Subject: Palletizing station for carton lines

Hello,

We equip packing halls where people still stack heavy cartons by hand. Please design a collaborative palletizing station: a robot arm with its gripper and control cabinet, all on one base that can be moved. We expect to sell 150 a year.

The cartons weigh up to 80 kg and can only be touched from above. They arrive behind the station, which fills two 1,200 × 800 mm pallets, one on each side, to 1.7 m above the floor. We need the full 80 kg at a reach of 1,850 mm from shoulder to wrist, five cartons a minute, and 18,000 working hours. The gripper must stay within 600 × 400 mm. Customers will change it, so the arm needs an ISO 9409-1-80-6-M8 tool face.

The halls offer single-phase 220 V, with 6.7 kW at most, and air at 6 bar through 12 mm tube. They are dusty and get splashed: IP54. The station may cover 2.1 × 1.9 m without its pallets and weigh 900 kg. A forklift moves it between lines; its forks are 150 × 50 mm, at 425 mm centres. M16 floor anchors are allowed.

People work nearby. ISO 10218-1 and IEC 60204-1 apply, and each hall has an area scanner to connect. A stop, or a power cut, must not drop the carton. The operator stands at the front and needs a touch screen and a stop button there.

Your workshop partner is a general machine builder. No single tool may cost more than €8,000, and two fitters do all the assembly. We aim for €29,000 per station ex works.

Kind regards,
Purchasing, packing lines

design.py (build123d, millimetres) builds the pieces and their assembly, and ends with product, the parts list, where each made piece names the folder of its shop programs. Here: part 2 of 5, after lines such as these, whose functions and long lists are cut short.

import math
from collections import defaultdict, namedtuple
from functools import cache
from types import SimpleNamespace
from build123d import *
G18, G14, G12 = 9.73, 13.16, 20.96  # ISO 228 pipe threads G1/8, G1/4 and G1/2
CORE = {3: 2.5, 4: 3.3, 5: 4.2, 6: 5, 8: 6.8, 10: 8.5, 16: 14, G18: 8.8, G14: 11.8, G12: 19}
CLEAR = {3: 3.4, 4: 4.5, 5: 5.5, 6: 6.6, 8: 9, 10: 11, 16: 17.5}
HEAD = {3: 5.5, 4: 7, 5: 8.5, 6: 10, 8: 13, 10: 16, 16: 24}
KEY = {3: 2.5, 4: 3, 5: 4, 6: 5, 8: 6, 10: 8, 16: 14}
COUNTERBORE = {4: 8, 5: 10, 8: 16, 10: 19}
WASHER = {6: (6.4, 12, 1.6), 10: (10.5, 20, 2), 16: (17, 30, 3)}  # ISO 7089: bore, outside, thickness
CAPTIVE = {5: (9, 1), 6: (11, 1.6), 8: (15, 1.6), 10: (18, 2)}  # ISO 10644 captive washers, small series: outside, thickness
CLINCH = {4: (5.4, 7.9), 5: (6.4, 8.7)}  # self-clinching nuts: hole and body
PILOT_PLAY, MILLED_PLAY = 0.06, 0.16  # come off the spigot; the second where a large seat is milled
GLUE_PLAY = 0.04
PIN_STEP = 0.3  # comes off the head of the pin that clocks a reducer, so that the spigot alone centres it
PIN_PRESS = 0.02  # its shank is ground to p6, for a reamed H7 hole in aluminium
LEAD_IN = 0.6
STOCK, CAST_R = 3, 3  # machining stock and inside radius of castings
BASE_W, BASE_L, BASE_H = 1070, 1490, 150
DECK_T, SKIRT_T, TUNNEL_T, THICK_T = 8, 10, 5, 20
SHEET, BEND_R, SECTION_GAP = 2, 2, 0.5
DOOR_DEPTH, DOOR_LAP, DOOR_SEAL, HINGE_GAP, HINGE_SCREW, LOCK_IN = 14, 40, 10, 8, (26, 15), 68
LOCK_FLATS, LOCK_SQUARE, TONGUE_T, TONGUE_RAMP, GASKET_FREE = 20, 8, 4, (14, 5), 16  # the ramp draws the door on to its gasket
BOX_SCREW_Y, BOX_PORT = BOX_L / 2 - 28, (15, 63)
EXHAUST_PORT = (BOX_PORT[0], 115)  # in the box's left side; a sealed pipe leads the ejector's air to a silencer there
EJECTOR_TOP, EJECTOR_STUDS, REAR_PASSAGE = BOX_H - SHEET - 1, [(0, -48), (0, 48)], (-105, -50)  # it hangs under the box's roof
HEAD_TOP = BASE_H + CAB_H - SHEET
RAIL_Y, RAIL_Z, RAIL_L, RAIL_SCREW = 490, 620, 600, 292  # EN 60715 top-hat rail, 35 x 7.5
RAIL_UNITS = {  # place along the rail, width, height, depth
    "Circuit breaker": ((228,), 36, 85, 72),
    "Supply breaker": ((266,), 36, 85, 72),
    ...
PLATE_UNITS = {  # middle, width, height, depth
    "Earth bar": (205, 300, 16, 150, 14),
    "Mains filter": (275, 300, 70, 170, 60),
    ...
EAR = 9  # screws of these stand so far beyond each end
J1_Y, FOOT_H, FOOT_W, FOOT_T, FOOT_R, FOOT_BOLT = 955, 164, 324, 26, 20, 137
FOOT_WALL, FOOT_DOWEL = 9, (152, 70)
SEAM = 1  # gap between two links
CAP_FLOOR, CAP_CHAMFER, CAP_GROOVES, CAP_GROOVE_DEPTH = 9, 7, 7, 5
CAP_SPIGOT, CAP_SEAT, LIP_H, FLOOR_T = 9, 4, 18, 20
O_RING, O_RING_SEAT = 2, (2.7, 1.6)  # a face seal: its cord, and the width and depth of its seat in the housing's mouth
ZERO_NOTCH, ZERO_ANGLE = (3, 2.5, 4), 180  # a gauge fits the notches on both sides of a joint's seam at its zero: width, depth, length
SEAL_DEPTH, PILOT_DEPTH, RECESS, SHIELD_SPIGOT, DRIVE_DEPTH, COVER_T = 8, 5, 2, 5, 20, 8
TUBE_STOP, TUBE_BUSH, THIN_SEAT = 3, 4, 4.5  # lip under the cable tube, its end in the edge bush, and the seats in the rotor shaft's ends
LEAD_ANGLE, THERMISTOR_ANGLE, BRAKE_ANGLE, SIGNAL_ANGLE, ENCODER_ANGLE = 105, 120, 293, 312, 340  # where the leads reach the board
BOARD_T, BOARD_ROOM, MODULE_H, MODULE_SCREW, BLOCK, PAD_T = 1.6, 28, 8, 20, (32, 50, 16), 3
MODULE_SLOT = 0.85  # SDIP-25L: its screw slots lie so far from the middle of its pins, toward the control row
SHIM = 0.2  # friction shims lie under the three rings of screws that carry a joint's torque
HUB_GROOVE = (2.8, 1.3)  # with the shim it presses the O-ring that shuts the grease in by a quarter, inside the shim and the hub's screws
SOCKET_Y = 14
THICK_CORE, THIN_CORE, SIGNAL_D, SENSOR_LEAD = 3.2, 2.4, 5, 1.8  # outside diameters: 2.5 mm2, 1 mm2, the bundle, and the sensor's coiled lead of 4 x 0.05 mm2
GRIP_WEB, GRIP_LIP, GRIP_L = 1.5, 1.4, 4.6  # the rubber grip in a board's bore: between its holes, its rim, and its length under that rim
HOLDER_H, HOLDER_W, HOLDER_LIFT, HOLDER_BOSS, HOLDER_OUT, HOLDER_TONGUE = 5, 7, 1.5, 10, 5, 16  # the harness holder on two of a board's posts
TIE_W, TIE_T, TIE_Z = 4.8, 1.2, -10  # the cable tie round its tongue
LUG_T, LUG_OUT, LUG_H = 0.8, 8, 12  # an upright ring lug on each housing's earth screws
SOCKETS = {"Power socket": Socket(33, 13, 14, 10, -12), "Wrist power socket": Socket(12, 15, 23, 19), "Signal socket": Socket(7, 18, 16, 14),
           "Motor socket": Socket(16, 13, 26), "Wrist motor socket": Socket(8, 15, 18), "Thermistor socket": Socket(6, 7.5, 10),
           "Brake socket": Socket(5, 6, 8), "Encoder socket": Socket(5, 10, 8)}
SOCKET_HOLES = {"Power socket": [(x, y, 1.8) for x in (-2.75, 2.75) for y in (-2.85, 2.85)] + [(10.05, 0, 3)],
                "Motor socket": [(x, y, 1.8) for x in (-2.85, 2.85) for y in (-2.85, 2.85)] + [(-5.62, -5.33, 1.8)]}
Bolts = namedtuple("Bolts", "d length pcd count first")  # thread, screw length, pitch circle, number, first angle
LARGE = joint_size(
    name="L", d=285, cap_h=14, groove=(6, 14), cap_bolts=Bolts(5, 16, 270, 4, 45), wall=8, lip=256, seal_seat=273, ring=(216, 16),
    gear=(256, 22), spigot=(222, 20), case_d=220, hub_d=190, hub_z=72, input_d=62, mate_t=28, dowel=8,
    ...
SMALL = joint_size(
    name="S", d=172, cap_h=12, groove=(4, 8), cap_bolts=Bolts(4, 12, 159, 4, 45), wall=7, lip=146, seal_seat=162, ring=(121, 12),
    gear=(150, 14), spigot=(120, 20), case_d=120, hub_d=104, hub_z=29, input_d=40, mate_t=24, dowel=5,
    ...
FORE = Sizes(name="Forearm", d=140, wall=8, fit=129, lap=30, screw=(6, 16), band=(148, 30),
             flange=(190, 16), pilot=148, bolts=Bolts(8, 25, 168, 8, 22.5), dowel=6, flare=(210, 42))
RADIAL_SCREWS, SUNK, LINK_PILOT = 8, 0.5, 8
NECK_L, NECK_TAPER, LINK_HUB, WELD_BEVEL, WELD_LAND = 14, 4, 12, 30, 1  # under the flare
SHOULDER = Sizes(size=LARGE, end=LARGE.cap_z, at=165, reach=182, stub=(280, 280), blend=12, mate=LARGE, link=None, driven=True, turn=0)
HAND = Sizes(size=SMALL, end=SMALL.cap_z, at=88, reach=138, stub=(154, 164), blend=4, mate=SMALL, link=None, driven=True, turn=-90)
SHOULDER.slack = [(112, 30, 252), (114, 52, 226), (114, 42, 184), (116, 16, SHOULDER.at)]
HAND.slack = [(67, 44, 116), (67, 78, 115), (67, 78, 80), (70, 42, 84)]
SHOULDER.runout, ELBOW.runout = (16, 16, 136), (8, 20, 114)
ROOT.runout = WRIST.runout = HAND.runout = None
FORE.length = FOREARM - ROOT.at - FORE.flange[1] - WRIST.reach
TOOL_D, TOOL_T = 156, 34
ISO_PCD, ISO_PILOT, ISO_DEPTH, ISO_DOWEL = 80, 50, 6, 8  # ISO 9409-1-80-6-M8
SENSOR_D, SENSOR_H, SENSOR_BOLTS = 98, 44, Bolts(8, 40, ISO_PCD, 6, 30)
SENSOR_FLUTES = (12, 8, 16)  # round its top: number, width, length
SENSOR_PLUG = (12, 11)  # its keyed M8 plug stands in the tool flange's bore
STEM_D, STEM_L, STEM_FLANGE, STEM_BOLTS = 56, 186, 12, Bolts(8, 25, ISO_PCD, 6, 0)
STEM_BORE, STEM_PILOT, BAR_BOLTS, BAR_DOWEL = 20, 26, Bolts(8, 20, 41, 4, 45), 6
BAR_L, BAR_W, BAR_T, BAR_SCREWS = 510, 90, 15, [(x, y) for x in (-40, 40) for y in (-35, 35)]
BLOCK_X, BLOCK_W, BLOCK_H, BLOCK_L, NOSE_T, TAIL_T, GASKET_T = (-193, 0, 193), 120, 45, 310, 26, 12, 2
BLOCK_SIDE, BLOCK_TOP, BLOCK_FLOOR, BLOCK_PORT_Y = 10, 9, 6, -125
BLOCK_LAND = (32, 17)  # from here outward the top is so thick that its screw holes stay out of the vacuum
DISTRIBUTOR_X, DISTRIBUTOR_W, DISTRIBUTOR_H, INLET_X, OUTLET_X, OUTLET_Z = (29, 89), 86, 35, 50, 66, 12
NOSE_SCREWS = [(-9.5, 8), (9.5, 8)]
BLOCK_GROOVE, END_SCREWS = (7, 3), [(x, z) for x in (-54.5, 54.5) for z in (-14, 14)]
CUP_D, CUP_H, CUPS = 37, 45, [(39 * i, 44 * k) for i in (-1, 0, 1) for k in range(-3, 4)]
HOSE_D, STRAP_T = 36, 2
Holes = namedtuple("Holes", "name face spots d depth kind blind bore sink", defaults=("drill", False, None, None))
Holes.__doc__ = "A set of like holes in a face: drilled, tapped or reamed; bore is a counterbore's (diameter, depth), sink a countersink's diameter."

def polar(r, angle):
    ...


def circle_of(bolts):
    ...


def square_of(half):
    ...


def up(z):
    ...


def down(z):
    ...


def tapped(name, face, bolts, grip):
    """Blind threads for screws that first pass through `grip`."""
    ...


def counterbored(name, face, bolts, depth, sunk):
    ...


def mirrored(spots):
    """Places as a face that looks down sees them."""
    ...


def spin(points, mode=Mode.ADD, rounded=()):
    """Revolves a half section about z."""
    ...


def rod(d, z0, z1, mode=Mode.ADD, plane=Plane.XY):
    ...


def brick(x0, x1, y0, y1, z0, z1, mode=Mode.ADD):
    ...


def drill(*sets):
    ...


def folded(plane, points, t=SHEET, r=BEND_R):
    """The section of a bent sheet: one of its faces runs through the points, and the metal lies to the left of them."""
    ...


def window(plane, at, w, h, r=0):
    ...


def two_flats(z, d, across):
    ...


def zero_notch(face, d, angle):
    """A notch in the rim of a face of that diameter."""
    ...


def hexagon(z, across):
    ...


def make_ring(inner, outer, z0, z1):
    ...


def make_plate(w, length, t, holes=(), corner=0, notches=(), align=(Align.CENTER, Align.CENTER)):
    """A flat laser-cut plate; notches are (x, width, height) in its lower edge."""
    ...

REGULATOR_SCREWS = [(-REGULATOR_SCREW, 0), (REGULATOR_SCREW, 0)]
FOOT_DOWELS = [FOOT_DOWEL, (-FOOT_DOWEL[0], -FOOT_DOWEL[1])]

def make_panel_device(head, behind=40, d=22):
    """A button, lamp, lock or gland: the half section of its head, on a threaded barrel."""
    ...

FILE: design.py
def make_hose_elbow():
    with BuildPart() as elbow:
        add(make_panel_device([(24, 0), (24, 5), (20, 5), (20, 30), (0, 30)], 14, 32))
        with Locations((0, 0, 30)):
            Sphere(20.5)
        rod(40, -35, 0, plane=Plane.YZ.shift_origin((0, 0, 30)))
        rod(24, -14, 30, Mode.SUBTRACT)
        rod(24, -35, 6, Mode.SUBTRACT, Plane.YZ.shift_origin((0, 0, 30)))
    return elbow.part


def make_exhaust_silencer():
    with BuildPart() as silencer:
        add(make_panel_device([(24, 0), (24, 5), (20, 5), (20, 70, 3), (0, 70)], 14, 32))
        rod(24, -14, 60, Mode.SUBTRACT)
    return silencer.part


def make_ejector():
    """It hangs down from z = 0 by two ears; the vacuum port looks along x, and the exhaust port the other way."""
    with BuildPart() as ejector:
        brick(-60, 60, -35, 35, -118, 0)
        brick(-12, 12, -60, 60, -3, 0)
        rod(40, 60, 80, plane=Plane.YZ.shift_origin((0, 0, BOX_PORT[1] - EJECTOR_TOP)))
        rod(40, -80, -60, plane=Plane.YZ.shift_origin((0, 0, EXHAUST_PORT[1] - EJECTOR_TOP)))
        drill(Holes("studs", Plane.XY, EJECTOR_STUDS, CLEAR[6], 3))
    return ejector.part


REGULATOR_PORT = (26, 32)  # to each side, and out from the wall


def make_regulator():
    """On its bracket: the bowl below, the knob above, the gauge in front."""
    half, upright = REGULATOR_PORT[0], Plane.ZX.shift_origin((0, 0, REGULATOR_PORT[1]))
    with BuildPart() as regulator:
        brick(-46, 46, -15, 15, 0, 3)
        brick(-half, half, -25, 25, 3, 60)
        rod(44, -130, -25, plane=upright)
        rod(34, 25, 70, plane=upright)
        rod(42, 60, 80)
        drill(Holes("screws", up(3), REGULATOR_SCREWS, CLEAR[5], 3))
    return regulator.part


def hinge_threads(side):
    face = down(0 if side < 0 else DOOR_DEPTH)
    return [Holes("screws", face, [(side * HINGE_SCREW[0], k * HINGE_SCREW[1]) for k in (-1, 1)], 5, 7.5, "tap")]


HINGE_OUT = DOOR_DEPTH + 8


def make_hinge_leaf(side):
    """side -1: the leaf on the wall, with the pin; 1: the leaf on the door."""
    pin, z0 = Plane.ZX.shift_origin((0, 0, HINGE_OUT)), 0 if side < 0 else DOOR_DEPTH
    with BuildPart() as leaf:
        brick(min(0, 36 * side), max(0, 36 * side), -25, 25, z0, HINGE_OUT)
        for y0, y1 in ((-10.1, 10.1),) if side < 0 else ((-25, -9.9), (9.9, 25)):
            rod(15.4, y0, y1, Mode.SUBTRACT, pin)
        for y0, y1 in ((-25, -10), (10, 25)) if side < 0 else ((-9.9, 9.9),):
            rod(15, y0, y1, plane=pin)
        rod(6 if side < 0 else 6.1, -25, 25, Mode.ADD if side < 0 else Mode.SUBTRACT, pin)
        drill(*hinge_threads(side))
    return leaf.part


def make_door_gasket(door):
    """A closed frame, drawn as the shut door presses it: by a quarter."""
    w, h = (size - 2 * DOOR_LAP + 4 for size in (door.w, door.h))
    with BuildPart() as gasket:
        with BuildSketch(up(-DOOR_DEPTH)):
            RectangleRounded(w + 2 * DOOR_SEAL, h + 2 * DOOR_SEAL, 12 + DOOR_SEAL)
            RectangleRounded(w, h, 12, mode=Mode.SUBTRACT)
        extrude(amount=DOOR_DEPTH - SHEET)
    return gasket.part


LOCK_Z = -DOOR_DEPTH - SHEET  # the wall's inner face, from the door's outer one


def make_lock_barrel():
    with BuildPart() as barrel:
        spin([(0, 0), (14, 0), (14, 3), (12, 5), (0, 5)])
        extrude(two_flats(0, 22, LOCK_FLATS), LOCK_Z)
        rod(12.1, LOCK_Z, 5, Mode.SUBTRACT)
    return barrel.part


def lock_threads():
    return [Holes("tongue screw", down(LOCK_Z - TONGUE_T + 0.2), [(0, 0)], 6, 13, "tap")]


def make_lock_insert():
    """A square for the key at one end, and one for the tongue at the other."""
    with BuildPart() as insert:
        rod(12, LOCK_Z, -3)
        extrude(window(up(-3), (0, 0), LOCK_SQUARE, LOCK_SQUARE, 1), 8)
        extrude(window(up(LOCK_Z), (0, 0), LOCK_SQUARE, LOCK_SQUARE, 1), 0.2 - TONGUE_T)
        drill(*lock_threads())
    return insert.part


def make_lock_tongue():
    (wide, drop), z = TONGUE_RAMP, LOCK_Z
    with BuildPart() as tongue:
        extrude(window(up(z), (15, 0), 52, 20, 3), -TONGUE_T)
        with BuildSketch(Plane.YZ.offset(18)):
            Polygon((10, z), (10, z - TONGUE_T), (10 + wide, z - TONGUE_T - drop), (10 + wide, z - drop), align=None)
        extrude(amount=20)
        extrude(window(up(z), (0, 0), LOCK_SQUARE + 0.1, LOCK_SQUARE + 0.1, 1), -TONGUE_T, mode=Mode.SUBTRACT)
    return tongue.part


def make_din_rail():
    with BuildPart() as rail:
        extrude(folded(Plane.YZ, [(-17.5, 6.5), (-13.5, 6.5), (-13.5, 0), (13.5, 0), (13.5, 6.5), (17.5, 6.5)], 1, 0.5), RAIL_L / 2, both=True)
        drill(Holes("screws", up(1), [(-RAIL_SCREW, 0), (RAIL_SCREW, 0)], CLEAR[5], 1))
    return rail.part


def make_rail_unit(name):
    _, w, h, depth = RAIL_UNITS[name]
    with BuildPart() as unit:
        brick(-w / 2, w / 2, -h / 2, h / 2, 3, depth - 14)
        brick(-w / 2, w / 2, -22.5, 22.5, depth - 14, depth)
        brick(-w / 2, w / 2, -17.55, 17.55, 6.45, 7.5, Mode.SUBTRACT)
        brick(-w / 2, w / 2, -17, 17, 3, 6.45, Mode.SUBTRACT)
    return unit.part


def make_plate_unit(name):
    *_, w, h, depth = PLATE_UNITS[name]
    with BuildPart() as unit:
        brick(-w / 2, w / 2, -h / 2 - 2 * EAR, h / 2 + 2 * EAR, 0, 2)
        brick(-w / 2, w / 2, -h / 2, h / 2, 2, depth)
        drill(Holes("screws", up(2), [(0, -h / 2 - EAR), (0, h / 2 + EAR)], CLEAR[5], 2))
    return unit.part


def make_weld_stud():
    with BuildPart() as stud:
        spin([(0, 0), (7, 0), (7, 1), (3, 1), (3, 11, 0.5), (0, 11)])
    return stud.part


@cache
def make_clinch_nut(d):
    with BuildPart() as nut:
        rod(CLINCH[d][0], -0.9, 0)
        rod(CLINCH[d][1], 0, 2)
        rod(d, -0.9, 2, Mode.SUBTRACT)
    return nut.part


def make_earth_lug():
    with BuildPart() as lug:
        rod(12, 0, 1)
        brick(-3, 3, 5, 9, 0, 1)
        brick(-3, 3, 9, 18, 0, 5)
        rod(6.4, 0, 1, Mode.SUBTRACT)
    return lug.part


# ================================================================ castings of the arm
def dowel_hole(face, spot, d):
    """The dowel is pressed into this one."""
    return Holes("dowel hole", face, [spot], d, d, "ream", True)


def output_holes(face, s):
    """Threads and dowel hole of a face that carries a reducer's output or the upper arm's flange."""
    return [tapped("output threads", face, s.output_bolts, s.gear[1]), dowel_hole(face, (s.output_bolts.pcd / 2, 0), s.dowel)]


def foot_holes():
    return [*output_holes(up(FOOT_H), LARGE),
            Holes("bolt holes", up(FOOT_T + STOCK), square_of(FOOT_BOLT), CLEAR[16], FOOT_T + STOCK, bore=(32, STOCK)),
            Holes("dowel holes", down(0), mirrored(FOOT_DOWELS), 8.05, 12, "ream", True)]


def foot_body(stock=0):
    """The outside, with one degree of draft."""
    lean = math.tan(math.radians(1))
    with BuildPart() as body:
        extrude(window(up(-stock), (0, 0), FOOT_W + 2 * stock * lean, FOOT_W + 2 * stock * lean, FOOT_R), FOOT_T + 2 + stock, taper=1)
        spin([(0, 0), (LARGE.d / 2 + FOOT_H * lean, 0), (LARGE.d / 2 - stock * lean, FOOT_H + stock), (0, FOOT_H + stock)])
        fillet(body.edges().filter_by(GeomType.CIRCLE).filter_by(lambda e: e.radius > LARGE.d / 2 + 1), 3)
    return body.part


def foot_room(stock=0):
    """Half section of the cored room."""
    r, neck, z = LARGE.d / 2 - FOOT_WALL, LARGE.spigot[0] / 2 - STOCK, FOOT_H - LARGE.mate_t
    return [(0, -stock), (r, -stock), (r, z, 6), (neck, z), (neck, FOOT_H + stock), (0, FOOT_H + stock)]


def pilot_bore(d, depth, face, lead_in=LEAD_IN):
    """A bore in a face, with its lead-in."""
    with BuildPart(mode=Mode.PRIVATE) as bore:
        spin([(0, 0), (d / 2 + lead_in, 0), (d / 2, -lead_in), (d / 2, -depth), (0, -depth)])
    add(face.location * bore.part, mode=Mode.SUBTRACT)


def make_foot():
    with BuildPart() as foot:
        add(foot_body())
        spin(foot_room(), Mode.SUBTRACT)
        pilot_bore(LARGE.spigot[0], LARGE.spigot[1] + 1, up(FOOT_H))
        drill(*foot_holes())
        zero_notch(up(FOOT_H), LARGE.d, ZERO_ANGLE)
    return foot.part


def stub_face(h):
    """The end of a housing's stub; its x points to the cap."""
    return Plane((h.reach, 0, h.at), x_dir=(0, 0, 1), z_dir=(1, 0, 0))


def front_z(h):
    return SEAM if h.driven else 0


def on_stub(h, points, rounded=()):
    """A half section revolved about the stub's axis; its z is measured from the stub's end."""
    with BuildPart() as body:
        spin(points, rounded=rounded)
    return stub_face(h).location * Rot(0, 0, 180) * body.part


def runout_room(h, inside, neck, shelf, beyond):
    """The stub's room round a shelf that runs out into its wall: a rounded lobe on each side of the shelf, and the neck's bore with a rounded end."""
    face_r, sweep_r, edge = h.runout
    back, tip = (h.mate.mate_t, beyond) if h.mate else (h.size.wall, h.link.lap + beyond)
    with BuildPart() as room:
        add(on_stub(h, [(0, -h.reach), (inside, -h.reach), (inside, -back), (0, -back)]))
        brick(-1, h.reach, -inside, inside, *shelf, Mode.SUBTRACT)
        fillet(room.edges().filter_by_position(Axis.X, 1, h.reach), face_r)
        lobes = room.part
        with BuildPart() as bore:
            add(on_stub(h, [(0, edge - h.reach), (neck, edge - h.reach), (neck, tip), (0, tip)]))
            fillet(bore.edges().sort_by(Axis.X)[0], sweep_r)
        fillet(new_edges(lobes, bore.part, combined=room.part).filter_by_position(Axis.Z, 0, shelf[0] + 1), CAST_R)  # no feather edge on the shelf
    return room.part


def housing_room(h, stock=0, prints=0):
    """The cored room of barrel and stub. The core runs on by `prints` beyond the three openings."""
    s, z0, z1 = h.size, front_z(h) - stock - prints, h.end + stock + prints
    r, lip = s.d / 2 - s.wall, s.lip / 2 - STOCK
    if h.driven:
        ring, shelf = s.ring[0] / 2 - stock, (s.ring_z - PILOT_DEPTH, s.ring_z + s.ring[1] + STOCK)
        corners = [(r, shelf[0]), (r, shelf[1])]
        front = [(r - 1, z0), (r - 1, SEAM + SEAL_DEPTH + 2), (r, SEAM + SEAL_DEPTH + 4), corners[0], (ring, shelf[0]), (ring, shelf[1]), corners[1]]
    else:
        ring, shelf = FORE.pilot / 2 - STOCK, (z0, FLOOR_T)
        corners = [(h.front / 2 - s.wall - 1, shelf[1])]
        front = [(ring, z0), (ring, shelf[1]), *corners]
    if h.mate:
        neck, inside = h.mate.spigot[0] / 2 - STOCK, h.stub[0] / 2 - s.wall
        side = [(inside, -h.reach), (inside, -h.mate.mate_t), (neck, -h.mate.mate_t), (neck, stock + prints), (0, stock + prints)]
    else:
        neck = h.link.fit / 2 - 1.5 * h.link.screw[0]
        inside = min(h.stub) / 2 - s.wall - 1
        side = [(inside, -h.reach), (inside, neck - inside - s.wall), (neck, -s.wall), (neck, h.link.lap + stock + prints), (0, h.link.lap + stock + prints)]
    with BuildPart() as room:
        spin([(0, z0), *front, (r, h.end - LIP_H - r + lip), (lip, h.end - LIP_H), (lip, z1), (0, z1)], rounded=corners)
        if h.mate and h.reach - h.mate.mate_t < r:
            brick(h.reach - h.mate.mate_t, s.d, -s.d, s.d, shelf[1], h.end - LIP_H, Mode.SUBTRACT)
        add(runout_room(h, inside, neck, shelf, stock + prints) if h.runout else on_stub(h, [(0, -h.reach), *side], side[1:2]))
        if h.driven and not h.runout:
            with BuildPart(mode=Mode.SUBTRACT):
                brick(-s.d, h.reach - h.mate.mate_t if h.mate else s.d, -s.d, s.d, *shelf)
                if h.link:
                    rod(s.d + 2, *shelf, Mode.INTERSECT)
                rod(2 * ring, *shelf, Mode.SUBTRACT)
    return room.part


def housing_body(h, stock=0, ends=0):
    """The outside of barrel and stub, with stock on the spigot and on the three ends."""
    root, end, z0, cap = h.stub[0] / 2, h.stub[1] / 2, front_z(h), h.size.d / 2
    front = cap if h.driven else h.front / 2
    if h.mate:
        stub = [(root, -h.reach), (end, 0), *[(end, ends)] * bool(ends), (0, ends)]
    else:
        spigot = (h.link.fit - MILLED_PLAY) / 2
        tip = [(spigot + stock, h.link.lap + ends)] if stock else [(spigot, h.link.lap, 1)]
        stub = [(root, -h.reach), (end, 0), *[(end, stock)] * bool(stock), (spigot + stock, 6 * stock), *tip, (0, h.link.lap + ends)]
    with BuildPart() as body:
        spin([(0, z0 - ends), *[(front, z0 - ends)] * bool(ends), (front, z0), (cap, h.end), *[(cap, h.end + ends)] * bool(ends), (0, h.end + ends)])
        add(on_stub(h, [(0, -h.reach), *stub]))
        fillet([e for e in body.edges() if e.geom_type not in (GeomType.LINE, GeomType.CIRCLE)], h.blend)
    return body.part


def radial_faces(link, r, z):
    """Faces square to the radial screws at the far end of a link tube."""
    angles = [360 * (k + 0.5) / RADIAL_SCREWS for k in range(RADIAL_SCREWS)]
    return [Plane((*polar(r, a), z), x_dir=(0, 0, 1), z_dir=(*polar(1, a), 0)) for a in angles]


def earth_angles(h):
    """The earth core from the stub has a screw of its own, and so has the one through the joint; only the sensor's lead passes J5."""
    return (h.size.earth_angle,) if h is HAND else (h.size.earth_angle, -h.size.earth_angle)


def housing_holes(h):
    s = h.size
    holes = [tapped("cap threads", up(h.end), s.cap_bolts, CAP_SEAT)]
    if h.driven:
        holes += [Holes("module screw holes", down(s.ring_z), circle_of(s.ring_bolts), CLEAR[s.ring_bolts.d], s.ring[1]),
                  Holes("module dowel hole", down(s.ring_z), mirrored([polar(*s.dowel_at)]), s.dowel + 0.05, s.dowel + 0.5, "ream", True),
                  Holes("earth threads", down(s.ring_z), mirrored([polar(s.ring_bolts.pcd / 2, a) for a in earth_angles(h)]), 4, s.ring[1], "tap")]
    else:
        holes += [Holes("flange threads", down(0), circle_of(FORE.bolts), FORE.bolts.d, FLOOR_T, "tap"), dowel_hole(down(0), (FORE.bolts.pcd / 2, 0), FORE.dowel)]
    if h.mate:
        return holes + output_holes(stub_face(h), h.mate)
    faces = radial_faces(h.link, h.link.fit / 2, h.link.lap / 2)
    return holes + [Holes("radial thread", Plane(stub_face(h).location * f.location), [(0, 0)], h.link.screw[0], 1.5 * h.link.screw[0] + 1, "tap") for f in faces]


def spot_face_d(s):
    return s.ring_bolts.pcd + HEAD[s.ring_bolts.d] + 4


def make_housing(h):
    s = h.size
    with BuildPart() as housing:
        add(housing_body(h))
        add(housing_room(h), mode=Mode.SUBTRACT)
        rod(s.lip + 2 * O_RING_SEAT[0], h.end - O_RING_SEAT[1], h.end, Mode.SUBTRACT)
        pilot_bore(s.lip, LIP_H + STOCK + 1 - O_RING_SEAT[1], up(h.end - O_RING_SEAT[1]), LEAD_IN / 2)
        if h.driven:
            zero_notch(down(SEAM), s.d, ZERO_ANGLE)
            pilot_bore(s.seal_seat, SEAL_DEPTH, down(SEAM))
            pilot_bore(s.flange_d, PILOT_DEPTH, down(s.ring_z - PILOT_DEPTH))
            rod(spot_face_d(s), s.ring_z + s.ring[1], s.ring_z + s.ring[1] + STOCK + 3, Mode.SUBTRACT)
        else:
            pilot_bore(FORE.pilot, LINK_PILOT + 1, down(0))
        if h.mate:
            pilot_bore(h.mate.spigot[0], h.mate.spigot[1] + 1, stub_face(h))
            zero_notch(stub_face(h), h.stub[1], ZERO_ANGLE - h.turn)
        drill(*housing_holes(h))
    return housing.part


def cap_profile(s):
    spigot, room = (s.lip - 0.1) / 2, s.lip / 2 - 6
    return [(0, s.cap_h), (s.d / 2, s.cap_h, CAP_CHAMFER), (s.d / 2, 0, 0.4), (spigot, 0), (spigot, -CAP_SPIGOT, 1), (room, -CAP_SPIGOT, 0.4),
            (room, s.cap_h - CAP_FLOOR), (0, s.cap_h - CAP_FLOOR)]


def cap_holes(s):
    return [Holes("screw holes", up(s.cap_h), circle_of(s.cap_bolts), CLEAR[s.cap_bolts.d], s.cap_h, bore=(COUNTERBORE[s.cap_bolts.d], s.cap_h - CAP_SEAT))]


def make_cap(s):
    with BuildPart() as cap:
        spin(cap_profile(s))
        with BuildSketch(up(s.cap_h)):
            with Locations(*[(k * s.groove[1], 0) for k in range(CAP_GROOVES)]):
                Rectangle(s.groove[0], s.d + 2)
        extrude(amount=-CAP_GROOVE_DEPTH, mode=Mode.SUBTRACT)
        drill(*cap_holes(s))
    return cap.part


def make_o_ring(bore):
    with BuildPart() as ring:
        Torus((bore + O_RING) / 2, O_RING / 2)
    return ring.part


# ================================================================ a joint module; z = 0 is its output face
def motor_flange_profile(s):
    _, bore, outer, width = s.bearing
    front, seal_top, seat = s.hub_z - 3, s.hub_z + s.shaft_seal[1], s.flange_z - width
    r = (s.flange_d - MILLED_PLAY) / 2
    return [(bore / 2 + 2, seal_top), (s.shaft_seal[0] / 2, seal_top), (s.shaft_seal[0] / 2, s.hub_z, LEAD_IN), (s.hub_d / 2, s.hub_z), (s.hub_d / 2, front, LEAD_IN),
            (r, front, LEAD_IN), (r, s.flange_top, LEAD_IN), (s.sleeve_foot[0] / 2, s.flange_top, 0.4), (s.sleeve_foot[0] / 2, s.flange_z), (outer / 2, s.flange_z, LEAD_IN),
            (outer / 2, seat), (outer / 2 - 2.5, seat), (outer / 2 - 2.5, seat - 1), (bore / 2 + 2, seat - 1)]


def hub_screws_sunk(s):
    return s.hub_bolts.d + CAPTIVE[s.hub_bolts.d][1] + 0.5


def motor_flange_holes(s):
    return [counterbored("hub screw holes", up(s.flange_z), s.hub_bolts, s.flange_t, hub_screws_sunk(s)),
            dowel_hole(up(s.flange_top), polar(*s.dowel_at), s.dowel),
            tapped("sleeve threads", up(s.flange_z), s.sleeve_bolts, s.sleeve_foot[1]),
            Holes("housing threads", up(s.flange_top), circle_of(s.ring_bolts), s.ring_bolts.d, s.flange_top - s.hub_z + 3, "tap")]


def access_width(s):
    """The notches through which the output screws go in."""
    return HEAD[s.output_bolts.d] + 1.5


def hub_groove(s):
    """Its inner and outer diameter; the O-ring lies against the outer wall, where the grease pushes it."""
    outer = s.hub_ring + 2 * O_RING
    return outer - 2 * HUB_GROOVE[0], outer


def make_motor_flange(s):
    with BuildPart() as flange:
        spin(motor_flange_profile(s))
        add(make_ring(*hub_groove(s), s.hub_z, s.hub_z + HUB_GROOVE[1]), mode=Mode.SUBTRACT)
        with BuildSketch(up(s.ring_z)):
            with PolarLocations(s.output_bolts.pcd / 2 + 10, s.output_bolts.count, s.output_bolts.first):
                SlotCenterToCenter(20, access_width(s))
        extrude(amount=-s.ring_z, mode=Mode.SUBTRACT)
        drill(*motor_flange_holes(s))
    return flange.part


def sleeve_profile(s):
    bore, foot, z = s.stator[0] / 2, (s.sleeve_foot[0] - PILOT_PLAY) / 2, s.flange_z
    return [(bore - 3, z, 0.4), (foot, z, 0.4), (foot, z + s.sleeve_foot[1], 0.4), (s.sleeve_d / 2, z + s.sleeve_foot[1]), (s.sleeve_d / 2, s.shield_z, 0.4),
            (bore, s.shield_z, LEAD_IN), (bore, s.stator_z), (bore - 3, s.stator_z)]


def sleeve_holes(s):
    return [Holes("foot holes", down(s.flange_z), circle_of(s.sleeve_bolts), CLEAR[s.sleeve_bolts.d], s.sleeve_foot[1]),
            tapped("shield threads", up(s.shield_z), s.shield_bolts, s.shield_t)]


def make_sleeve(s):
    with BuildPart() as sleeve:
        spin(sleeve_profile(s))
        drill(*sleeve_holes(s))
    return sleeve.part

def spring_z(s):
    """The two faces of the wave spring behind the rear bearing."""
    z = s.shield_z - SHIELD_SPIGOT + s.bearing[3]
    return z, z + 2


def shield_profile(s):
    _, bore, outer, _ = s.bearing
    front, spigot, floor = s.shield_z - SHIELD_SPIGOT, (s.stator[0] - PILOT_PLAY) / 2, spring_z(s)[1]
    return [(bore / 2 + 2, floor), (outer / 2, floor), (outer / 2, front, LEAD_IN), (spigot, front, LEAD_IN), (spigot, s.shield_z), (s.sleeve_d / 2, s.shield_z, 0.4),
            (s.sleeve_d / 2, s.shield_top, 0.4), (s.brake[0] / 2, s.shield_top, 0.4), (s.brake[0] / 2, s.brake_z), (bore / 2 + 2, s.brake_z)]


def spacer_bolts(board):
    return Bolts(4, 6, board.pcd, 4, 45)


def shield_holes(s):
    face, through = up(s.shield_top), s.shield_t + SHIELD_SPIGOT
    return [Holes("screw holes", face, circle_of(s.shield_bolts), CLEAR[s.shield_bolts.d], s.shield_t),
            tapped("spacer threads", face, spacer_bolts(s.board), 0),
            Holes("brake threads", up(s.brake_z), circle_of(s.brake_bolts), s.brake_bolts.d, through - RECESS, "tap")]


def make_end_shield(s):
    with BuildPart() as shield:
        spin(shield_profile(s))
        with BuildSketch(up(s.shield_top)):  # the motor's leads are laid into this notch with their plugs on
            with PolarLocations(s.lead[0] + 10, 1, LEAD_ANGLE):
                SlotCenterToCenter(20, s.lead[1])
        extrude(amount=-s.shield_top, mode=Mode.SUBTRACT)
        drill(*shield_holes(s))
    return shield.part


def shaft_journals(s):
    """From and to, for the front and the rear bearing."""
    return (s.hub_z - 0.5, s.flange_z), (s.shield_z - SHIELD_SPIGOT, spring_z(s)[0] + 1)


def shaft_profile(s, grind=0.0):
    """Its front end holds the seal on the cable tube, and its rear end that tube's bearing."""
    (z0, z1), (z2, z3) = shaft_journals(s)
    journal, drive, seat = s.bearing[1] / 2 + 0.005 + grind, (s.drive[0] - PILOT_PLAY) / 2, (s.rotor_seat - PILOT_PLAY) / 2
    front, rear, disc, bore, thin = s.shaft_z, s.shaft_top, (s.disc_seat - PILOT_PLAY) / 2, s.shaft_bore / 2, s.tube_bearing[2] / 2
    return [(bore, front + s.tube_seal), (thin, front + s.tube_seal), (thin, front, 0.4), (drive, front, LEAD_IN), (drive, z0), (journal, z0 + LEAD_IN + grind), (journal, z1),
            (s.rotor_seat / 2 + 1.5, z1), (s.rotor_seat / 2 + 1.5, s.rotor_z), (seat, s.rotor_z), (seat, z2, LEAD_IN), (journal, z2), (journal, z3 - LEAD_IN - grind), (drive, z3),
            (drive, s.brake_top + 1, 0.4), (disc, s.brake_top + 1), (disc, rear, 0.4), (thin, rear, 0.4), (thin, rear - THIN_SEAT), (bore, rear - THIN_SEAT)]


def shaft_flats(s):
    """From and to, for the flats that drive the reducer and the brake disc."""
    return (s.shaft_z, s.hub_z - 1), (s.brake_z + 3, s.shaft_top)


def make_rotor_shaft(s):
    with BuildPart() as shaft:
        spin(shaft_profile(s))
        flat = (s.drive[1] - PILOT_PLAY) / 2
        for z0, z1 in shaft_flats(s):
            brick(-s.drive[0], s.drive[0], flat, s.drive[0], z0, z1, Mode.SUBTRACT)
            brick(-s.drive[0], s.drive[0], -s.drive[0], -flat, z0, z1, Mode.SUBTRACT)
    return shaft.part


def tube_seats(s):
    """Diameter, from and to: for the reducer's output with the seal's track, and for the bearing with the code disc."""
    return (s.tube_d - GLUE_PLAY, s.tube_z, s.shaft_z + s.tube_seal + 2), (s.tube_d + 0.01, s.shaft_top - s.tube_bearing[3], s.tube_top)


def cable_tube_profile(s, grind=0.0):
    (d0, z0, z1), (d1, z2, z3) = tube_seats(s)
    outer, bore, front, rear = s.tube[0] / 2, s.tube[1] / 2, d0 / 2 + grind, d1 / 2 + grind
    return [(bore, z0, 0.4), (front, z0, 0.4 + grind), (front, z1), (outer, z1), (outer, z2), (rear, z2), (rear, z3, 0.4 + grind), (bore, z3, 0.4)]


def make_cable_tube(s):
    with BuildPart() as tube:
        spin(cable_tube_profile(s))
    return tube.part


def make_edge_bush(s):
    """It rounds the tube's rear mouth, where the cables turn toward the board."""
    bore, seat, outer = s.tube[1] / 2 - 0.2, s.tube_d / 2 - 0.02, s.tube_d / 2 + 2.2
    with BuildPart() as bush:
        spin([(seat, s.disc_top + 0.5), (outer, s.disc_top + 0.5), (outer, s.tube_top + 3.5), (bore, s.tube_top + 3.5), (bore, s.tube_top), (seat, s.tube_top)])
        fillet(bush.edges().filter_by(GeomType.CIRCLE).group_by(Axis.Z)[-1].sort_by(SortBy.RADIUS)[0], 2.5)
    return bush.part


def make_reducer_output(s):
    front, spigot, (d, t) = -s.spigot[1], (s.spigot[0] - PILOT_PLAY) / 2, s.gear
    neck, boss, room = s.tube_d / 2, s.tube[0] / 2 + 3, s.hub_d / 2 + 0.02
    with BuildPart() as ring:
        spin([(neck, s.tube_z), (s.tube[1] / 2, s.tube_z), (s.tube[1] / 2, front, 2), (spigot, front, 1), (spigot, SHIM), (d / 2, SHIM), (d / 2, t, 1), (s.case_d / 2, t), (s.case_d / 2, s.hub_z - 5), (room, s.hub_z - 5),
              (room, front + COVER_T), (boss, front + COVER_T), (boss, front + s.tube_seat), (neck, front + s.tube_seat)])
        drill(Holes("output screws", up(t), circle_of(s.output_bolts), CLEAR[s.output_bolts.d], t),
              Holes("dowel hole", up(t), [(s.output_bolts.pcd / 2, 0)], s.dowel + 0.05, t))
    return ring.part


def hub_threads(s):
    return [Holes("hub threads", up(s.hub_z - SHIM), circle_of(s.hub_bolts), s.hub_bolts.d, 2.4 * s.hub_bolts.d, "tap")]


def make_reducer_hub(s):
    with BuildPart() as hub:
        add(make_ring(s.input_d + 0.1, s.hub_d - PILOT_PLAY, COVER_T - s.spigot[1] + 0.1, s.hub_z - SHIM))
        drill(*hub_threads(s))
    return hub.part


def make_reducer_input(s):
    with BuildPart() as shaft:
        add(make_ring(s.shaft_bore, s.input_d, COVER_T - s.spigot[1] + 0.5, s.hub_z - 1.5))
        rod(s.tube[0] + 7, -s.spigot[1], s.tube_seat - s.spigot[1] + 0.5, Mode.SUBTRACT)
        extrude(two_flats(s.shaft_z - 0.5, *s.drive), DRIVE_DEPTH, mode=Mode.SUBTRACT)
    return shaft.part


def make_shim(inner, outer, top, bolts, dowel=0, angle=0):
    with BuildPart() as shim:
        add(make_ring(inner, outer, top - SHIM, top))
        drill(Holes("screws", up(top), circle_of(bolts), CLEAR[bolts.d], SHIM))
        if dowel:
            drill(Holes("dowel", up(top), [polar(bolts.pcd / 2, angle)], dowel + 0.2, SHIM))
    return shim.part


def make_output_shim(s):
    return make_shim(s.spigot[0] + 1.5, s.gear[0] - 1, SHIM, s.output_bolts, s.dowel)


def make_hub_shim(s):
    return make_shim(s.hub_bolts.pcd - 2.5 * s.hub_bolts.d, s.hub_d - 1, s.hub_z, s.hub_bolts)


def make_ring_shim(s):
    return make_shim(s.sleeve_foot[0] + 0.5, s.flange_d - 1.5, s.ring_z, s.ring_bolts, s.dowel, s.dowel_angle)


def make_joint_seal(s):
    return make_ring(s.gear[0], s.seal_seat + 0.2, SEAM + 1, SEAM + SEAL_DEPTH)


def make_shaft_seal(s):
    return make_ring(s.bearing[1], s.shaft_seal[0] + 0.2, s.hub_z, s.hub_z + s.shaft_seal[1])


def make_tube_seal(s):
    return make_ring(s.tube_d - GLUE_PLAY, s.tube_bearing[2] + 0.2, s.shaft_z, s.shaft_z + s.tube_seal)


def race(bearing, play):
    _, bore, outer, width = bearing
    r, ridge = (bore + outer) / 4 - play, (outer - bore) / 10
    return [(r, 0), (r, width / 4 + play), (r + ridge, width / 4 + play), (r + ridge, 3 * width / 4 - play), (r, 3 * width / 4 - play), (r, width)]


def make_inner_ring(bearing):
    _, bore, _, width = bearing
    with BuildPart() as ring:
        spin([(bore / 2, width), (bore / 2, 0), *race(bearing, 0.03)])
    return ring.part


def make_outer_ring(bearing):
    *_, outer, width = bearing
    with BuildPart() as ring:
        spin([(outer / 2, width), (outer / 2, 0), *race(bearing, 0)])
    return ring.part


def make_wave_spring(s):
    return make_ring(s.bearing[2] - 7, s.bearing[2] - 0.5, *spring_z(s))


def make_stator(s):
    outer, bore, z0, z1 = (s.stator[0] - PILOT_PLAY) / 2, s.stator[1] / 2, s.stator_z, s.stator_z + s.stator[2]
    with BuildPart() as stator:
        spin([(bore, z0 + s.end_turn), (bore + 2, z0), (outer, z0, LEAD_IN), (outer, z1, LEAD_IN), (bore + 2, z1), (bore, z1 - s.end_turn)])
    return stator.part


def make_rotor(s):
    return make_ring(s.rotor_seat, s.stator[1] - 1.6, s.rotor_z, s.rotor_z + s.rotor_l)


def brake_threads(s):
    return [Holes("encoder threads", up(s.brake_top), circle_of(s.reader_bolts), 3, 8.5, "tap")]


def make_brake(s):
    with BuildPart() as brake:
        add(make_ring(s.drive[0] + 3, s.brake[0] - PILOT_PLAY, s.brake_z, s.brake_top))
        rod(s.brake_bolts.pcd - 2 * s.brake_bolts.d, s.brake_z + 3.8, s.brake_z + 8.2, Mode.SUBTRACT)
        drill(*brake_threads(s), Holes("screws", up(s.brake_top), circle_of(s.brake_bolts), CLEAR[s.brake_bolts.d], s.brake[1]))
    return brake.part


def make_brake_disc(s):
    with BuildPart() as disc:
        rod(s.brake_bolts.pcd - 2 * s.brake_bolts.d - 2, s.brake_z + 4, s.brake_z + 8)
        extrude(two_flats(s.brake_z, *s.drive), s.brake[1], mode=Mode.SUBTRACT)
    return disc.part


def make_motor_code_disc(s):
    z, r = s.brake_top, s.disc_d / 2
    with BuildPart() as disc:
        spin([(s.disc_seat / 2, z + 1), (r, z + 1), (r, s.disc_top), (r - 5, s.disc_top), (r - 5, s.shaft_top), (s.disc_seat / 2, s.shaft_top)])
    return disc.part


def make_output_code_disc(s):
    """Its hub bears on the inner ring of the tube's bearing."""
    bore, hub, r = (s.tube_d + PILOT_PLAY) / 2, s.tube_d / 2 + 1.2, s.disc_d / 2 - 6
    with BuildPart() as disc:
        spin([(bore, s.shaft_top), (hub, s.shaft_top), (hub, s.shaft_top + 1), (r, s.shaft_top + 1), (r, s.disc_top), (bore, s.disc_top)])
    return disc.part


def make_encoder_reader(s):
    with BuildPart() as reader:
        add(make_ring(s.tube[0] + 6, s.reader_bolts.pcd + 8, s.disc_top + 1, s.disc_top + 3))
        with Locations(*circle_of(s.reader_bolts)):
            rod(6, s.brake_top, s.disc_top + 1)
        drill(Holes("screws", up(s.disc_top + 3), circle_of(s.reader_bolts), CLEAR[3], 13))
    return reader.part


def make_spacer(length):
    with BuildPart() as spacer:
        extrude(hexagon(0, 7), length)
        rod(4, -6, 0)
        rod(4, length - 9, length, Mode.SUBTRACT)
    return spacer.part


MODULE_SCREWS = [(-MODULE_SLOT, -MODULE_SCREW), (-MODULE_SLOT, MODULE_SCREW)]


def make_drive_board(b):
    face = up(BOARD_T)
    with BuildPart() as board:
        add(make_ring(b.bore, b.d, 0, BOARD_T))
        drill(Holes("mounting holes", face, circle_of(spacer_bolts(b)), 4.3, BOARD_T),
              Holes("heat block screws", face, [(b.module_x + x, y) for x, y in MODULE_SCREWS], 3.2, BOARD_T))
        for name, places in socket_places(b).items():
            for x, y, d in SOCKET_HOLES.get(name, ()):
                drill(Holes("pins and pegs", face, [tuple((at * Pos(SOCKETS[name].pins + x, y)).position)[:2] for at in places], d, BOARD_T))
    return board.part


def make_power_module():
    with BuildPart() as module:
        brick(-11, 11, -22.2, 22.2, 0, MODULE_H)
        drill(Holes("screws", up(MODULE_H), MODULE_SCREWS, 3.2, MODULE_H))
    return module.part


def heat_block_holes():
    return [Holes("module threads", down(0), MODULE_SCREWS, 3, 8, "tap", True)]


def make_heat_block():
    with BuildPart() as block:
        Box(*BLOCK, align=(Align.CENTER, Align.CENTER, Align.MIN))
        drill(*heat_block_holes())
    return block.part


def make_thermal_pad():
    """The cap presses it by a fifth."""
    with BuildPart() as pad:
        Box(*BLOCK[:2], PAD_T, align=(Align.CENTER, Align.CENTER, Align.MIN))
    return pad.part


def make_socket(name):
    depth, w, h, *_ = SOCKETS[name]
    with BuildPart() as socket:
        brick(-depth / 2, depth / 2, -w / 2, w / 2, 0, h)
        brick(-depth / 2, 1 - depth / 2, -w / 8, w / 8, h / 3, h, Mode.SUBTRACT)
    return socket.part


def trio_d(core):
    """Across three cores that touch."""
    return round(core * (1 + 2 / math.sqrt(3)), 1)


def lane(core, side):
    """Power (+1) and signal (-1) run side by side through a hollow joint."""
    return side * ((trio_d(core) if side > 0 else SIGNAL_D) + GRIP_WEB) / 2


def make_cable_grip(hole, core=None, length=GRIP_L):
    """A rubber plug that its hole squeezes on to the harness, or without `core` on to the sensor's lead. The slit by which it opens is left out"""
    r = hole / 2 + 0.1
    with BuildPart() as grip:
        spin([(0, -length), (r, -length, LEAD_IN), (r, 0), (r + GRIP_LIP, 0), (r + GRIP_LIP, GRIP_LIP), (0, GRIP_LIP)])
        for y, d in ((lane(core, 1), trio_d(core)), (lane(core, -1), SIGNAL_D)) if core else ((0, SENSOR_LEAD),):
            rod(d, -length, GRIP_LIP, Mode.SUBTRACT, Plane((0, y, 0)))
    return grip.part


def holder_posts(b):
    return [p for p in circle_of(spacer_bolts(b)) if p[0] > 0]


def make_harness_holder(b):
    """An arc over the board's rim, and a tongue that hangs beside the board between the power cores and the signal bundle; z = 0 is the board's top."""
    rim, drop, half = b.d / 2, b.d / 2 + HOLDER_OUT, trio_d(b.core) / 2
    with BuildPart() as holder:
        with BuildSketch(up(HOLDER_LIFT)):
            Circle(rim)
            Circle(rim - HOLDER_W, mode=Mode.SUBTRACT)
            Polygon((0, 0), (b.d, -b.d), (b.d, b.d), align=None, mode=Mode.INTERSECT)
            for post in holder_posts(b):
                SlotCenterPoint(Vector(post) * (0.5 + (rim - HOLDER_W / 2) / b.pcd), post, HOLDER_W + 1)
            with Locations((rim, 0)):
                Rectangle(2 * HOLDER_OUT, SOCKET_Y)
        extrude(amount=HOLDER_H - HOLDER_LIFT)
        for post in holder_posts(b):
            rod(HOLDER_BOSS, 0, HOLDER_H, plane=Plane((*post, 0)))
        brick(drop - half, drop + half, SIGNAL_D / 2 - SOCKET_Y, SOCKET_Y - half, -HOLDER_TONGUE, HOLDER_H)
        brick(drop - half - 1, drop + half + 1, -SOCKET_Y / 2, SOCKET_Y / 2, -HOLDER_TONGUE, TIE_Z - TIE_W / 2 - 0.5)  # the tie can't slip off
        drill(Holes("screw holes", up(HOLDER_H), holder_posts(b), CLEAR[4], HOLDER_H))
    return holder.part


def make_cable_tie(b):
    """Drawn tight round the holder's tongue and the harness on both sides of it."""
    wide = trio_d(b.core)
    long, middle = 2 * SOCKET_Y + (wide + SIGNAL_D) / 2, (wide - SIGNAL_D) / 4
    with BuildPart() as tie:
        with BuildSketch(up(-TIE_W / 2)):
            with Locations((0, middle)):
                SlotOverall(long + 2 * TIE_T, wide + 2 * TIE_T, rotation=90)
                SlotOverall(long, wide, rotation=90, mode=Mode.SUBTRACT)
        extrude(amount=TIE_W)
        brick(wide / 2 + TIE_T, wide / 2 + TIE_T + 4, -3, 3, -TIE_W / 2, TIE_W / 2)
    return tie.part


def make_housing_lug():
    with BuildPart() as lug:
        rod(8, 0, LUG_T)
        brick(-2, 2, 0, LUG_OUT, 0, LUG_T)
        rod(5, 0, LUG_H, plane=Plane((0, LUG_OUT, 0)))
        rod(4.3, 0, LUG_T, Mode.SUBTRACT)
    return lug.part


# ================================================================ links; z = 0 is the face that the flange is bolted to
def link_bore(link):
    return link.fit - 18


def weld_seat(link):
    """The tube's bore at the weld, turned true."""
    return link.d - 2 * link.wall + 1


def weld_bevel(link):
    """The radius at which the groove's flanks begin, and how far each falls back."""
    root = weld_seat(link) / 2 + WELD_LAND
    return root, round((link.d / 2 - root) * math.tan(math.radians(WELD_BEVEL)), 1)


def link_flange_profile(link, stock=0):
    pilot, hub, (d, t), (root, back) = (link.pilot - MILLED_PLAY) / 2 + stock, (weld_seat(link) - 0.1) / 2, link.flange, weld_bevel(link)
    seam = t + NECK_L
    return [(link_bore(link) / 2, -LINK_PILOT, 1), (pilot, -LINK_PILOT, LEAD_IN + stock), (pilot, -stock), (d / 2, -stock, 1.5 + stock), (d / 2, t, 1),
            (link.d / 2 + NECK_TAPER, t), (link.d / 2, seam - back), (root, seam), (hub, seam), (hub, seam + LINK_HUB, 1), (link_bore(link) / 2, seam + LINK_HUB, 1)]


def link_screws_sunk(link):
    return link.bolts.d + 0.5


def link_flange_holes(link, stock=0):
    t = link.flange[1]
    return [counterbored("screw holes", up(t), link.bolts, t + stock, link_screws_sunk(link)),
            Holes("dowel hole", down(0), [(link.bolts.pcd / 2, 0)], link.dowel + 0.05, t, "ream")]


def make_link_flange(link):
    with BuildPart() as flange:
        spin(link_flange_profile(link))
        drill(*link_flange_holes(link))
    return flange.part


def link_tube_profile(link):
    """z = 0 is the flange's back."""
    r, fit, seat, bore, end, (root, back) = link.d / 2, link.fit / 2, weld_seat(link) / 2, link.d / 2 - link.wall, link.length, weld_bevel(link)
    return [(seat, NECK_L, LEAD_IN / 2), (root, NECK_L), (r, NECK_L + back), (r, end), (fit, end, LEAD_IN), (fit, end - link.lap - 2), (bore, end - link.lap - 2),
            (bore, NECK_L + LINK_HUB + 3), (seat, NECK_L + LINK_HUB + 1)]


def link_tube_holes(link):
    d = link.screw[0]
    return [Holes("radial hole", face, [(0, 0)], CLEAR[d], link.wall + 1, sink=2.24 * d + 2 * SUNK) for face in radial_faces(link, link.d / 2, link.length - link.lap / 2)]


def make_link_tube(link):
    with BuildPart() as tube:
        spin(link_tube_profile(link))
        drill(*link_tube_holes(link))
    return tube.part


def flare_inside(link):
    """From the lip, which is stretched over the tube, down to the skirt round the flange's rim."""
    h, rim, t, neck = link.flare[1], link.flange[0] / 2, link.flange[1], link.d / 2
    return [(0.978 * neck, h), (0.98 * neck, h - 4), (neck + 0.5, h - 5), (rim + 0.1, t + 0.1), (rim + 0.5, 0)]


def make_flare(link):
    """The cover over a link's flange and its screws."""
    (d, h), neck = link.flare, link.d / 2
    with BuildPart() as flare:
        with BuildSketch(Plane.XZ):
            with BuildLine():
                Polyline((neck + 3, h), *flare_inside(link), (d / 2, 0), (d / 2 - 0.2, 6))
                SagittaArc((d / 2 - 0.2, 6), (neck + 3, h), -5)
            make_face()
        revolve(axis=Axis.Z)
    return flare.part


def make_band(link):
    top = link.flange[1] + link.length
    return make_ring(link.d, link.band[0], top - link.band[1], top)


def make_strap(d, width):
    """A strap round a tube of that diameter and the hose that lies along its +x side."""
    far = (d + HOSE_D) / 2 + 1
    with BuildPart() as strap:
        with BuildSketch():
            for more, mode in ((STRAP_T, Mode.ADD), (0, Mode.SUBTRACT)):
                r0, r1 = d / 2 + more, HOSE_D / 2 + 1 + more
                angle = math.degrees(math.acos((r0 - r1) / far))
                (x0, y0), (x1, y1) = polar(r0, angle), polar(r1, angle)
                with BuildLine():
                    ThreePointArc((x0, y0), (-r0, 0), (x0, -y0))
                    Line((x0, -y0), (far + x1, -y1))
                    ThreePointArc((far + x1, -y1), (far + r1, 0), (far + x1, y1))
                    Line((far + x1, y1), (x0, y0))
                make_face(mode=mode)
        extrude(amount=width / 2, both=True)
    return strap.part


# ================================================================ tool; each piece hangs down from z = 0
def tool_flange_profile():
    pilot, depth = SMALL.spigot[0] / 2, SMALL.spigot[1] + 1
    return [(pilot, 0, LEAD_IN), (TOOL_D / 2, 0, 1), (TOOL_D / 2, -TOOL_T, 4), (ISO_PILOT / 2, -TOOL_T, LEAD_IN), (ISO_PILOT / 2, ISO_DEPTH - TOOL_T),
            (12, ISO_DEPTH - TOOL_T), (12, -depth), (pilot, -depth)]


def tool_flange_holes():
    face = down(-TOOL_T)
    return [*output_holes(Plane.XY, SMALL), Holes("tool threads", face, circle_of(SENSOR_BOLTS), 8, TOOL_T - SMALL.spigot[1] - 1, "tap"),
            Holes("tool dowel hole", face, [(ISO_PCD / 2, 0)], ISO_DOWEL, 8, "ream", True)]


def make_tool_flange():
    with BuildPart() as flange:
        spin(tool_flange_profile())
        drill(*tool_flange_holes())
        zero_notch(Plane.XY, TOOL_D, ZERO_ANGLE)
    return flange.part


SENSOR_GRIP, STEM_DOWEL_AT, BAR_DOWEL_AT = 28, (0, ISO_PCD / 2), (BAR_BOLTS.pcd / 2, 0)
SENSOR_SCREWS = [(x, y) for x, y in circle_of(SENSOR_BOLTS) if abs(x) > 1]  # four of the flange's six, which leaves room for the stem's dowel


def sensor_threads():
    return [Holes("tool threads", down(-SENSOR_H), circle_of(STEM_BOLTS), 8, 16, "tap")]


def make_force_sensor():
    r, pilot = SENSOR_D / 2, (ISO_PILOT - PILOT_PLAY) / 2
    with BuildPart() as sensor:
        spin([(0, ISO_DEPTH - 1), (pilot, ISO_DEPTH - 1, LEAD_IN), (pilot, 0), (r, 0), (r, -8), (r - 1, -8), (r - 1, -11), (r, -11), (r, -SENSOR_H, 1),
              (ISO_PILOT / 2, -SENSOR_H, LEAD_IN), (ISO_PILOT / 2, ISO_DEPTH - SENSOR_H), (0, ISO_DEPTH - SENSOR_H)])
        drill(*sensor_threads(), Holes("screws", down(-SENSOR_H), SENSOR_SCREWS, CLEAR[8], SENSOR_H, bore=(14, SENSOR_H - SENSOR_GRIP)),
              Holes("dowel hole", Plane.XY, [(ISO_PCD / 2, 0)], ISO_DOWEL + 0.05, 10), Holes("stem dowel hole", down(-SENSOR_H), mirrored([STEM_DOWEL_AT]), ISO_DOWEL, ISO_DOWEL))
        rod(SENSOR_PLUG[0], 0, SENSOR_PLUG[1])
        count, wide, long = SENSOR_FLUTES
        with BuildSketch():
            with PolarLocations(r, count, 180 / count):
                Circle(wide / 2)
        extrude(amount=-long, mode=Mode.SUBTRACT)
    return sensor.part


def stem_profile():
    top, low, bore = (ISO_PILOT - PILOT_PLAY) / 2, (STEM_PILOT - PILOT_PLAY) / 2, STEM_BORE / 2
    return [(bore, ISO_DEPTH - 1), (top, ISO_DEPTH - 1, LEAD_IN), (top, 0), (SENSOR_D / 2, 0, 0.5), (SENSOR_D / 2, -STEM_FLANGE, 1), (STEM_D / 2, -STEM_FLANGE, 2),
            (STEM_D / 2, -STEM_L, 0.5), (low, -STEM_L), (low, -STEM_L - 5, LEAD_IN), (bore, -STEM_L - 5)]


def stem_holes():
    return [Holes("flange holes", Plane.XY, circle_of(STEM_BOLTS), CLEAR[8], STEM_FLANGE), Holes("sensor dowel hole", Plane.XY, [STEM_DOWEL_AT], ISO_DOWEL + 0.05, STEM_FLANGE, "ream"),
            tapped("crossbar threads", down(-STEM_L), BAR_BOLTS, BAR_T - 8.5), dowel_hole(down(-STEM_L), BAR_DOWEL_AT, BAR_DOWEL)]


def make_stem():
    with BuildPart() as stem:
        spin(stem_profile())
        drill(*stem_holes())
    return stem.part


def crossbar_holes():
    face = down(-BAR_T)
    return [Holes("block screw holes", face, [(at + x, y) for at in BLOCK_X for x, y in BAR_SCREWS], CLEAR[6], BAR_T),
            Holes("stem screw holes", face, circle_of(BAR_BOLTS), CLEAR[8], BAR_T, bore=(14, 8.5)),
            Holes("dowel hole", face, [BAR_DOWEL_AT], BAR_DOWEL + 0.05, BAR_T, "ream")]


def make_crossbar():
    with BuildPart() as bar:
        brick(-BAR_L / 2, BAR_L / 2, -BAR_W / 2, BAR_W / 2, -BAR_T, 0)
        pilot_bore(STEM_PILOT, 6, Plane.XY)
        drill(*crossbar_holes())
    return bar.part


def block_section():
    """Outline and chamber of the extrusion, as (x, z) about its middle."""
    x, z, (wide, deep) = BLOCK_W / 2, BLOCK_H / 2, BLOCK_GROOVE
    side = [(x - 1, -z), (x, 1 - z), (x, -wide / 2), (x - deep, -wide / 2), (x - deep, wide / 2), (x, wide / 2), (x, z - 1), (x - 1, z)]
    room = [(x - BLOCK_SIDE, BLOCK_FLOOR - z), (x - BLOCK_SIDE, z - BLOCK_LAND[1]), (BLOCK_LAND[0], z - BLOCK_LAND[1]), (BLOCK_LAND[0], z - BLOCK_TOP)]
    return side + [(-u, -v) for u, v in side], room + [(-u, v) for u, v in room[::-1]]


def block_holes():
    ends = [Plane((0, k * BLOCK_L / 2, 0), x_dir=(1, 0, 0), z_dir=(0, k, 0)) for k in (-1, 1)]
    return [Holes("cup threads G1/8", down(-BLOCK_H / 2), CUPS, G18, BLOCK_FLOOR, "tap"),
            Holes("crossbar threads", up(BLOCK_H / 2), [(x, y - (NOSE_T - TAIL_T) / 2) for x, y in BAR_SCREWS], 6, 12, "tap", True),
            Holes("vacuum port G1/4", up(BLOCK_H / 2), [(0, BLOCK_PORT_Y)], G14, BLOCK_TOP, "tap"),
            *[Holes("end threads", end, END_SCREWS, 4, 13, "tap", True) for end in ends]]


def make_suction_block():
    outline, chamber = block_section()
    with BuildPart() as block:
        with BuildSketch(Plane.XZ):
            Polygon(*outline, align=None)
            Polygon(*chamber, align=None, mode=Mode.SUBTRACT)
        extrude(amount=BLOCK_L / 2, both=True)
        drill(*block_holes())
    return block.part


def nose_holes():
    return [Holes("screw holes", up(NOSE_T), END_SCREWS, CLEAR[4], NOSE_T, bore=(COUNTERBORE[4], NOSE_T - TAIL_T))]


def nose_threads():
    sides = [Plane((k * (BLOCK_W / 2 + 1), 0, 0), x_dir=(0, k, 0), z_dir=(k, 0, 0)) for k in (-1, 1)]
    return [Holes("side threads", side, NOSE_SCREWS, 3, 7, "tap", True) for side in sides]


def make_block_nose():
    return make_plate(BLOCK_W + 2, BLOCK_H + 2, NOSE_T, nose_holes() + nose_threads(), corner=3)


def tail_holes():
    return [Holes("screw holes", up(TAIL_T), END_SCREWS, CLEAR[4], TAIL_T)]


def make_block_tail():
    return make_plate(BLOCK_W + 2, BLOCK_H + 2, TAIL_T, tail_holes(), corner=3)


GASKET_WINDOW, GASKET_R = (BLOCK_W - 2 * BLOCK_SIDE, BLOCK_H - 2 * BLOCK_TOP), 2


def make_block_gasket():
    with BuildPart() as gasket:
        with BuildSketch():
            RectangleRounded(BLOCK_W, BLOCK_H, GASKET_R)
            RectangleRounded(*GASKET_WINDOW, GASKET_R, mode=Mode.SUBTRACT)
            with Locations(*END_SCREWS):
                Circle(CLEAR[4] / 2, mode=Mode.SUBTRACT)
        extrude(amount=GASKET_T)
    return gasket.part


def make_suction_cup():
    r = CUP_D / 2
    folds = [(r - 7, -12), (r, -17), (r, -19), (r - 7, -23), (r, -28), (r, -30), (r - 7, -35), (r, 1 - CUP_H), (r, -CUP_H)]
    with BuildPart() as cup:
        spin([(2.5, 6), (G18 / 2, 6), (G18 / 2, 0), (8, 0), (8, -9), *folds, (r - 2, -CUP_H), (r - 9, -36), (r - 9, -13), (2.5, -11)])
    return cup.part


def make_push_in_elbow():
    with BuildPart() as elbow:
        rod(G14, -8, 0)
        extrude(hexagon(0, 19), 6)
        rod(17, 6, 32)
        rod(20, 0, 26, plane=Plane.ZX.shift_origin((0, 0, 21)))
        rod(9, -8, 24, Mode.SUBTRACT)
        rod(9.2, 0, 26, Mode.SUBTRACT, Plane.ZX.shift_origin((0, 0, 21)))
    return elbow.part


FITTING_L, COUPLING_L = 20, 26


def make_push_in_fitting():
    with BuildPart() as fitting:
        spin([(4.5, -8), (G14 / 2, -8), (G14 / 2, 0), (10, 0), (10, FITTING_L, 1), (6, FITTING_L), (6, 4), (4.5, 4)])
    return fitting.part


def make_hose_coupling():
    with BuildPart() as coupling:
        spin([(8, -10), (G12 / 2, -10), (G12 / 2, 0), (15, 0), (15, 8), (21, 8), (21, COUPLING_L, 1), (HOSE_D / 2, COUPLING_L), (HOSE_D / 2, 11), (8, 11)])
        extrude(hexagon(0, 32), 8)
        rod(16, 0, 8, Mode.SUBTRACT)
    return coupling.part


INLET = Plane((INLET_X, 0, DISTRIBUTOR_H))
OUTLETS = [Plane((OUTLET_X, k * DISTRIBUTOR_W / 2, OUTLET_Z), x_dir=(1, 0, 0), z_dir=(0, k, 0)) for k in (1, -1)] + [Plane.YZ.offset(DISTRIBUTOR_X[1]).shift_origin((DISTRIBUTOR_X[1], 0, OUTLET_Z))]


def distributor_holes():
    """The inlet meets the passage along the crossbar, and that the passage across it."""
    return [Holes("inlet", INLET, [(0, 0)], CORE[G12], DISTRIBUTOR_H - 9, blind=True),
            Holes("passage along", OUTLETS[2], [(0, 0)], CORE[G14], DISTRIBUTOR_X[1] - INLET_X, blind=True),
            Holes("passage across", OUTLETS[0], [(0, 0)], CORE[G14], DISTRIBUTOR_W),
            Holes("inlet thread G1/2", INLET, [(0, 0)], G12, 12, "tap"), *[Holes("outlet thread G1/4", face, [(0, 0)], G14, 10, "tap") for face in OUTLETS],
            Holes("screw holes", up(DISTRIBUTOR_H), [(x, y) for x, y in BAR_SCREWS if x > 0], CLEAR[6], DISTRIBUTOR_H)]


def make_distributor():
    with BuildPart() as distributor:
        brick(*DISTRIBUTOR_X, -DISTRIBUTOR_W / 2, DISTRIBUTOR_W / 2, 0, DISTRIBUTOR_H)
        drill(*distributor_holes())
    return distributor.part


# ================================================================ screws and pins
@cache
def make_screw(kind, d, length):
    """ISO 4762 cap, ISO 7380 button or ISO 10642 countersunk."""
    r = d / 2
    head = {"cap": [(r, 0), (HEAD[d] / 2, 0), (HEAD[d] / 2, d, d / 10), (0, d)],
            "button": [(r, 0), (0.875 * d, 0), (0.875 * d, 0.1 * d), (0.7 * d, 0.35 * d), (0.4 * d, 0.55 * d), (0, 0.55 * d)],
            "countersunk": [(r, -0.62 * d), (1.12 * d, 0), (0, 0)]}[kind]
    with BuildPart() as screw:
        spin([(0, -length), (r, -length, min(0.12 * d, 0.6)), *head])
        extrude(hexagon(head[-1][1], KEY[d] * (1 if kind == "cap" else 0.8)), -0.45 * d, mode=Mode.SUBTRACT)
    return screw.part


@cache
def make_washer_screw(d, length):
    """A cap screw with its captive washer, which bears on z = 0."""
    outer, t = CAPTIVE[d]
    with BuildPart() as screw:
        add(Pos(0, 0, t) * make_screw("cap", d, length))
        rod(outer, 0, t)
    return screw.part


def make_washer(d):
    bore, outer, t = WASHER[d]
    return make_ring(bore, outer, 0, t)


@cache
def make_dowel(d):
    with BuildPart() as dowel:
        spin([(0, 0), (d / 2, 0, 0.5), (d / 2, 2 * d, 0.5), (0, 2 * d)])
    return dowel.part


@cache
def make_stepped_pin(d):
    shank, head = (d + PIN_PRESS) / 2, (d - PIN_STEP) / 2
    with BuildPart() as pin:
        spin([(0, 0), (shank, 0, 0.5), (shank, d), (head, d), (head, 2 * d, 0.5), (0, 2 * d)])
    return pin.part


def make_nut_m6():
    with BuildPart() as nut:
        extrude(hexagon(0, 10), 5.2)
        rod(6, 0, 5.2, Mode.SUBTRACT)
    return nut.part


# ================================================================ where the links stand
def frame(origin, x_dir, z_dir):
    return Plane(origin, x_dir=x_dir, z_dir=z_dir).location


def stub_of(at, h):
    return at * stub_face(h).location


def on_link(at, link, h, turn):
    """The housing whose spigot sits in the far end of the link that starts at `at`."""
    return at * Pos(0, 0, link.flange[1] + link.length) * Rot(0, 0, turn) * Rot(180, 0, 0) * stub_face(h).location.inverse()


CABINET = Pos(0, 0, BASE_H)
FOOT_AT = Pos(0, J1_Y, HEAD_TOP + THICK_T) * Rot(0, 0, 180)
J1_AT = FOOT_AT * Pos(0, 0, FOOT_H)
J2_AT = stub_of(J1_AT, SHOULDER)
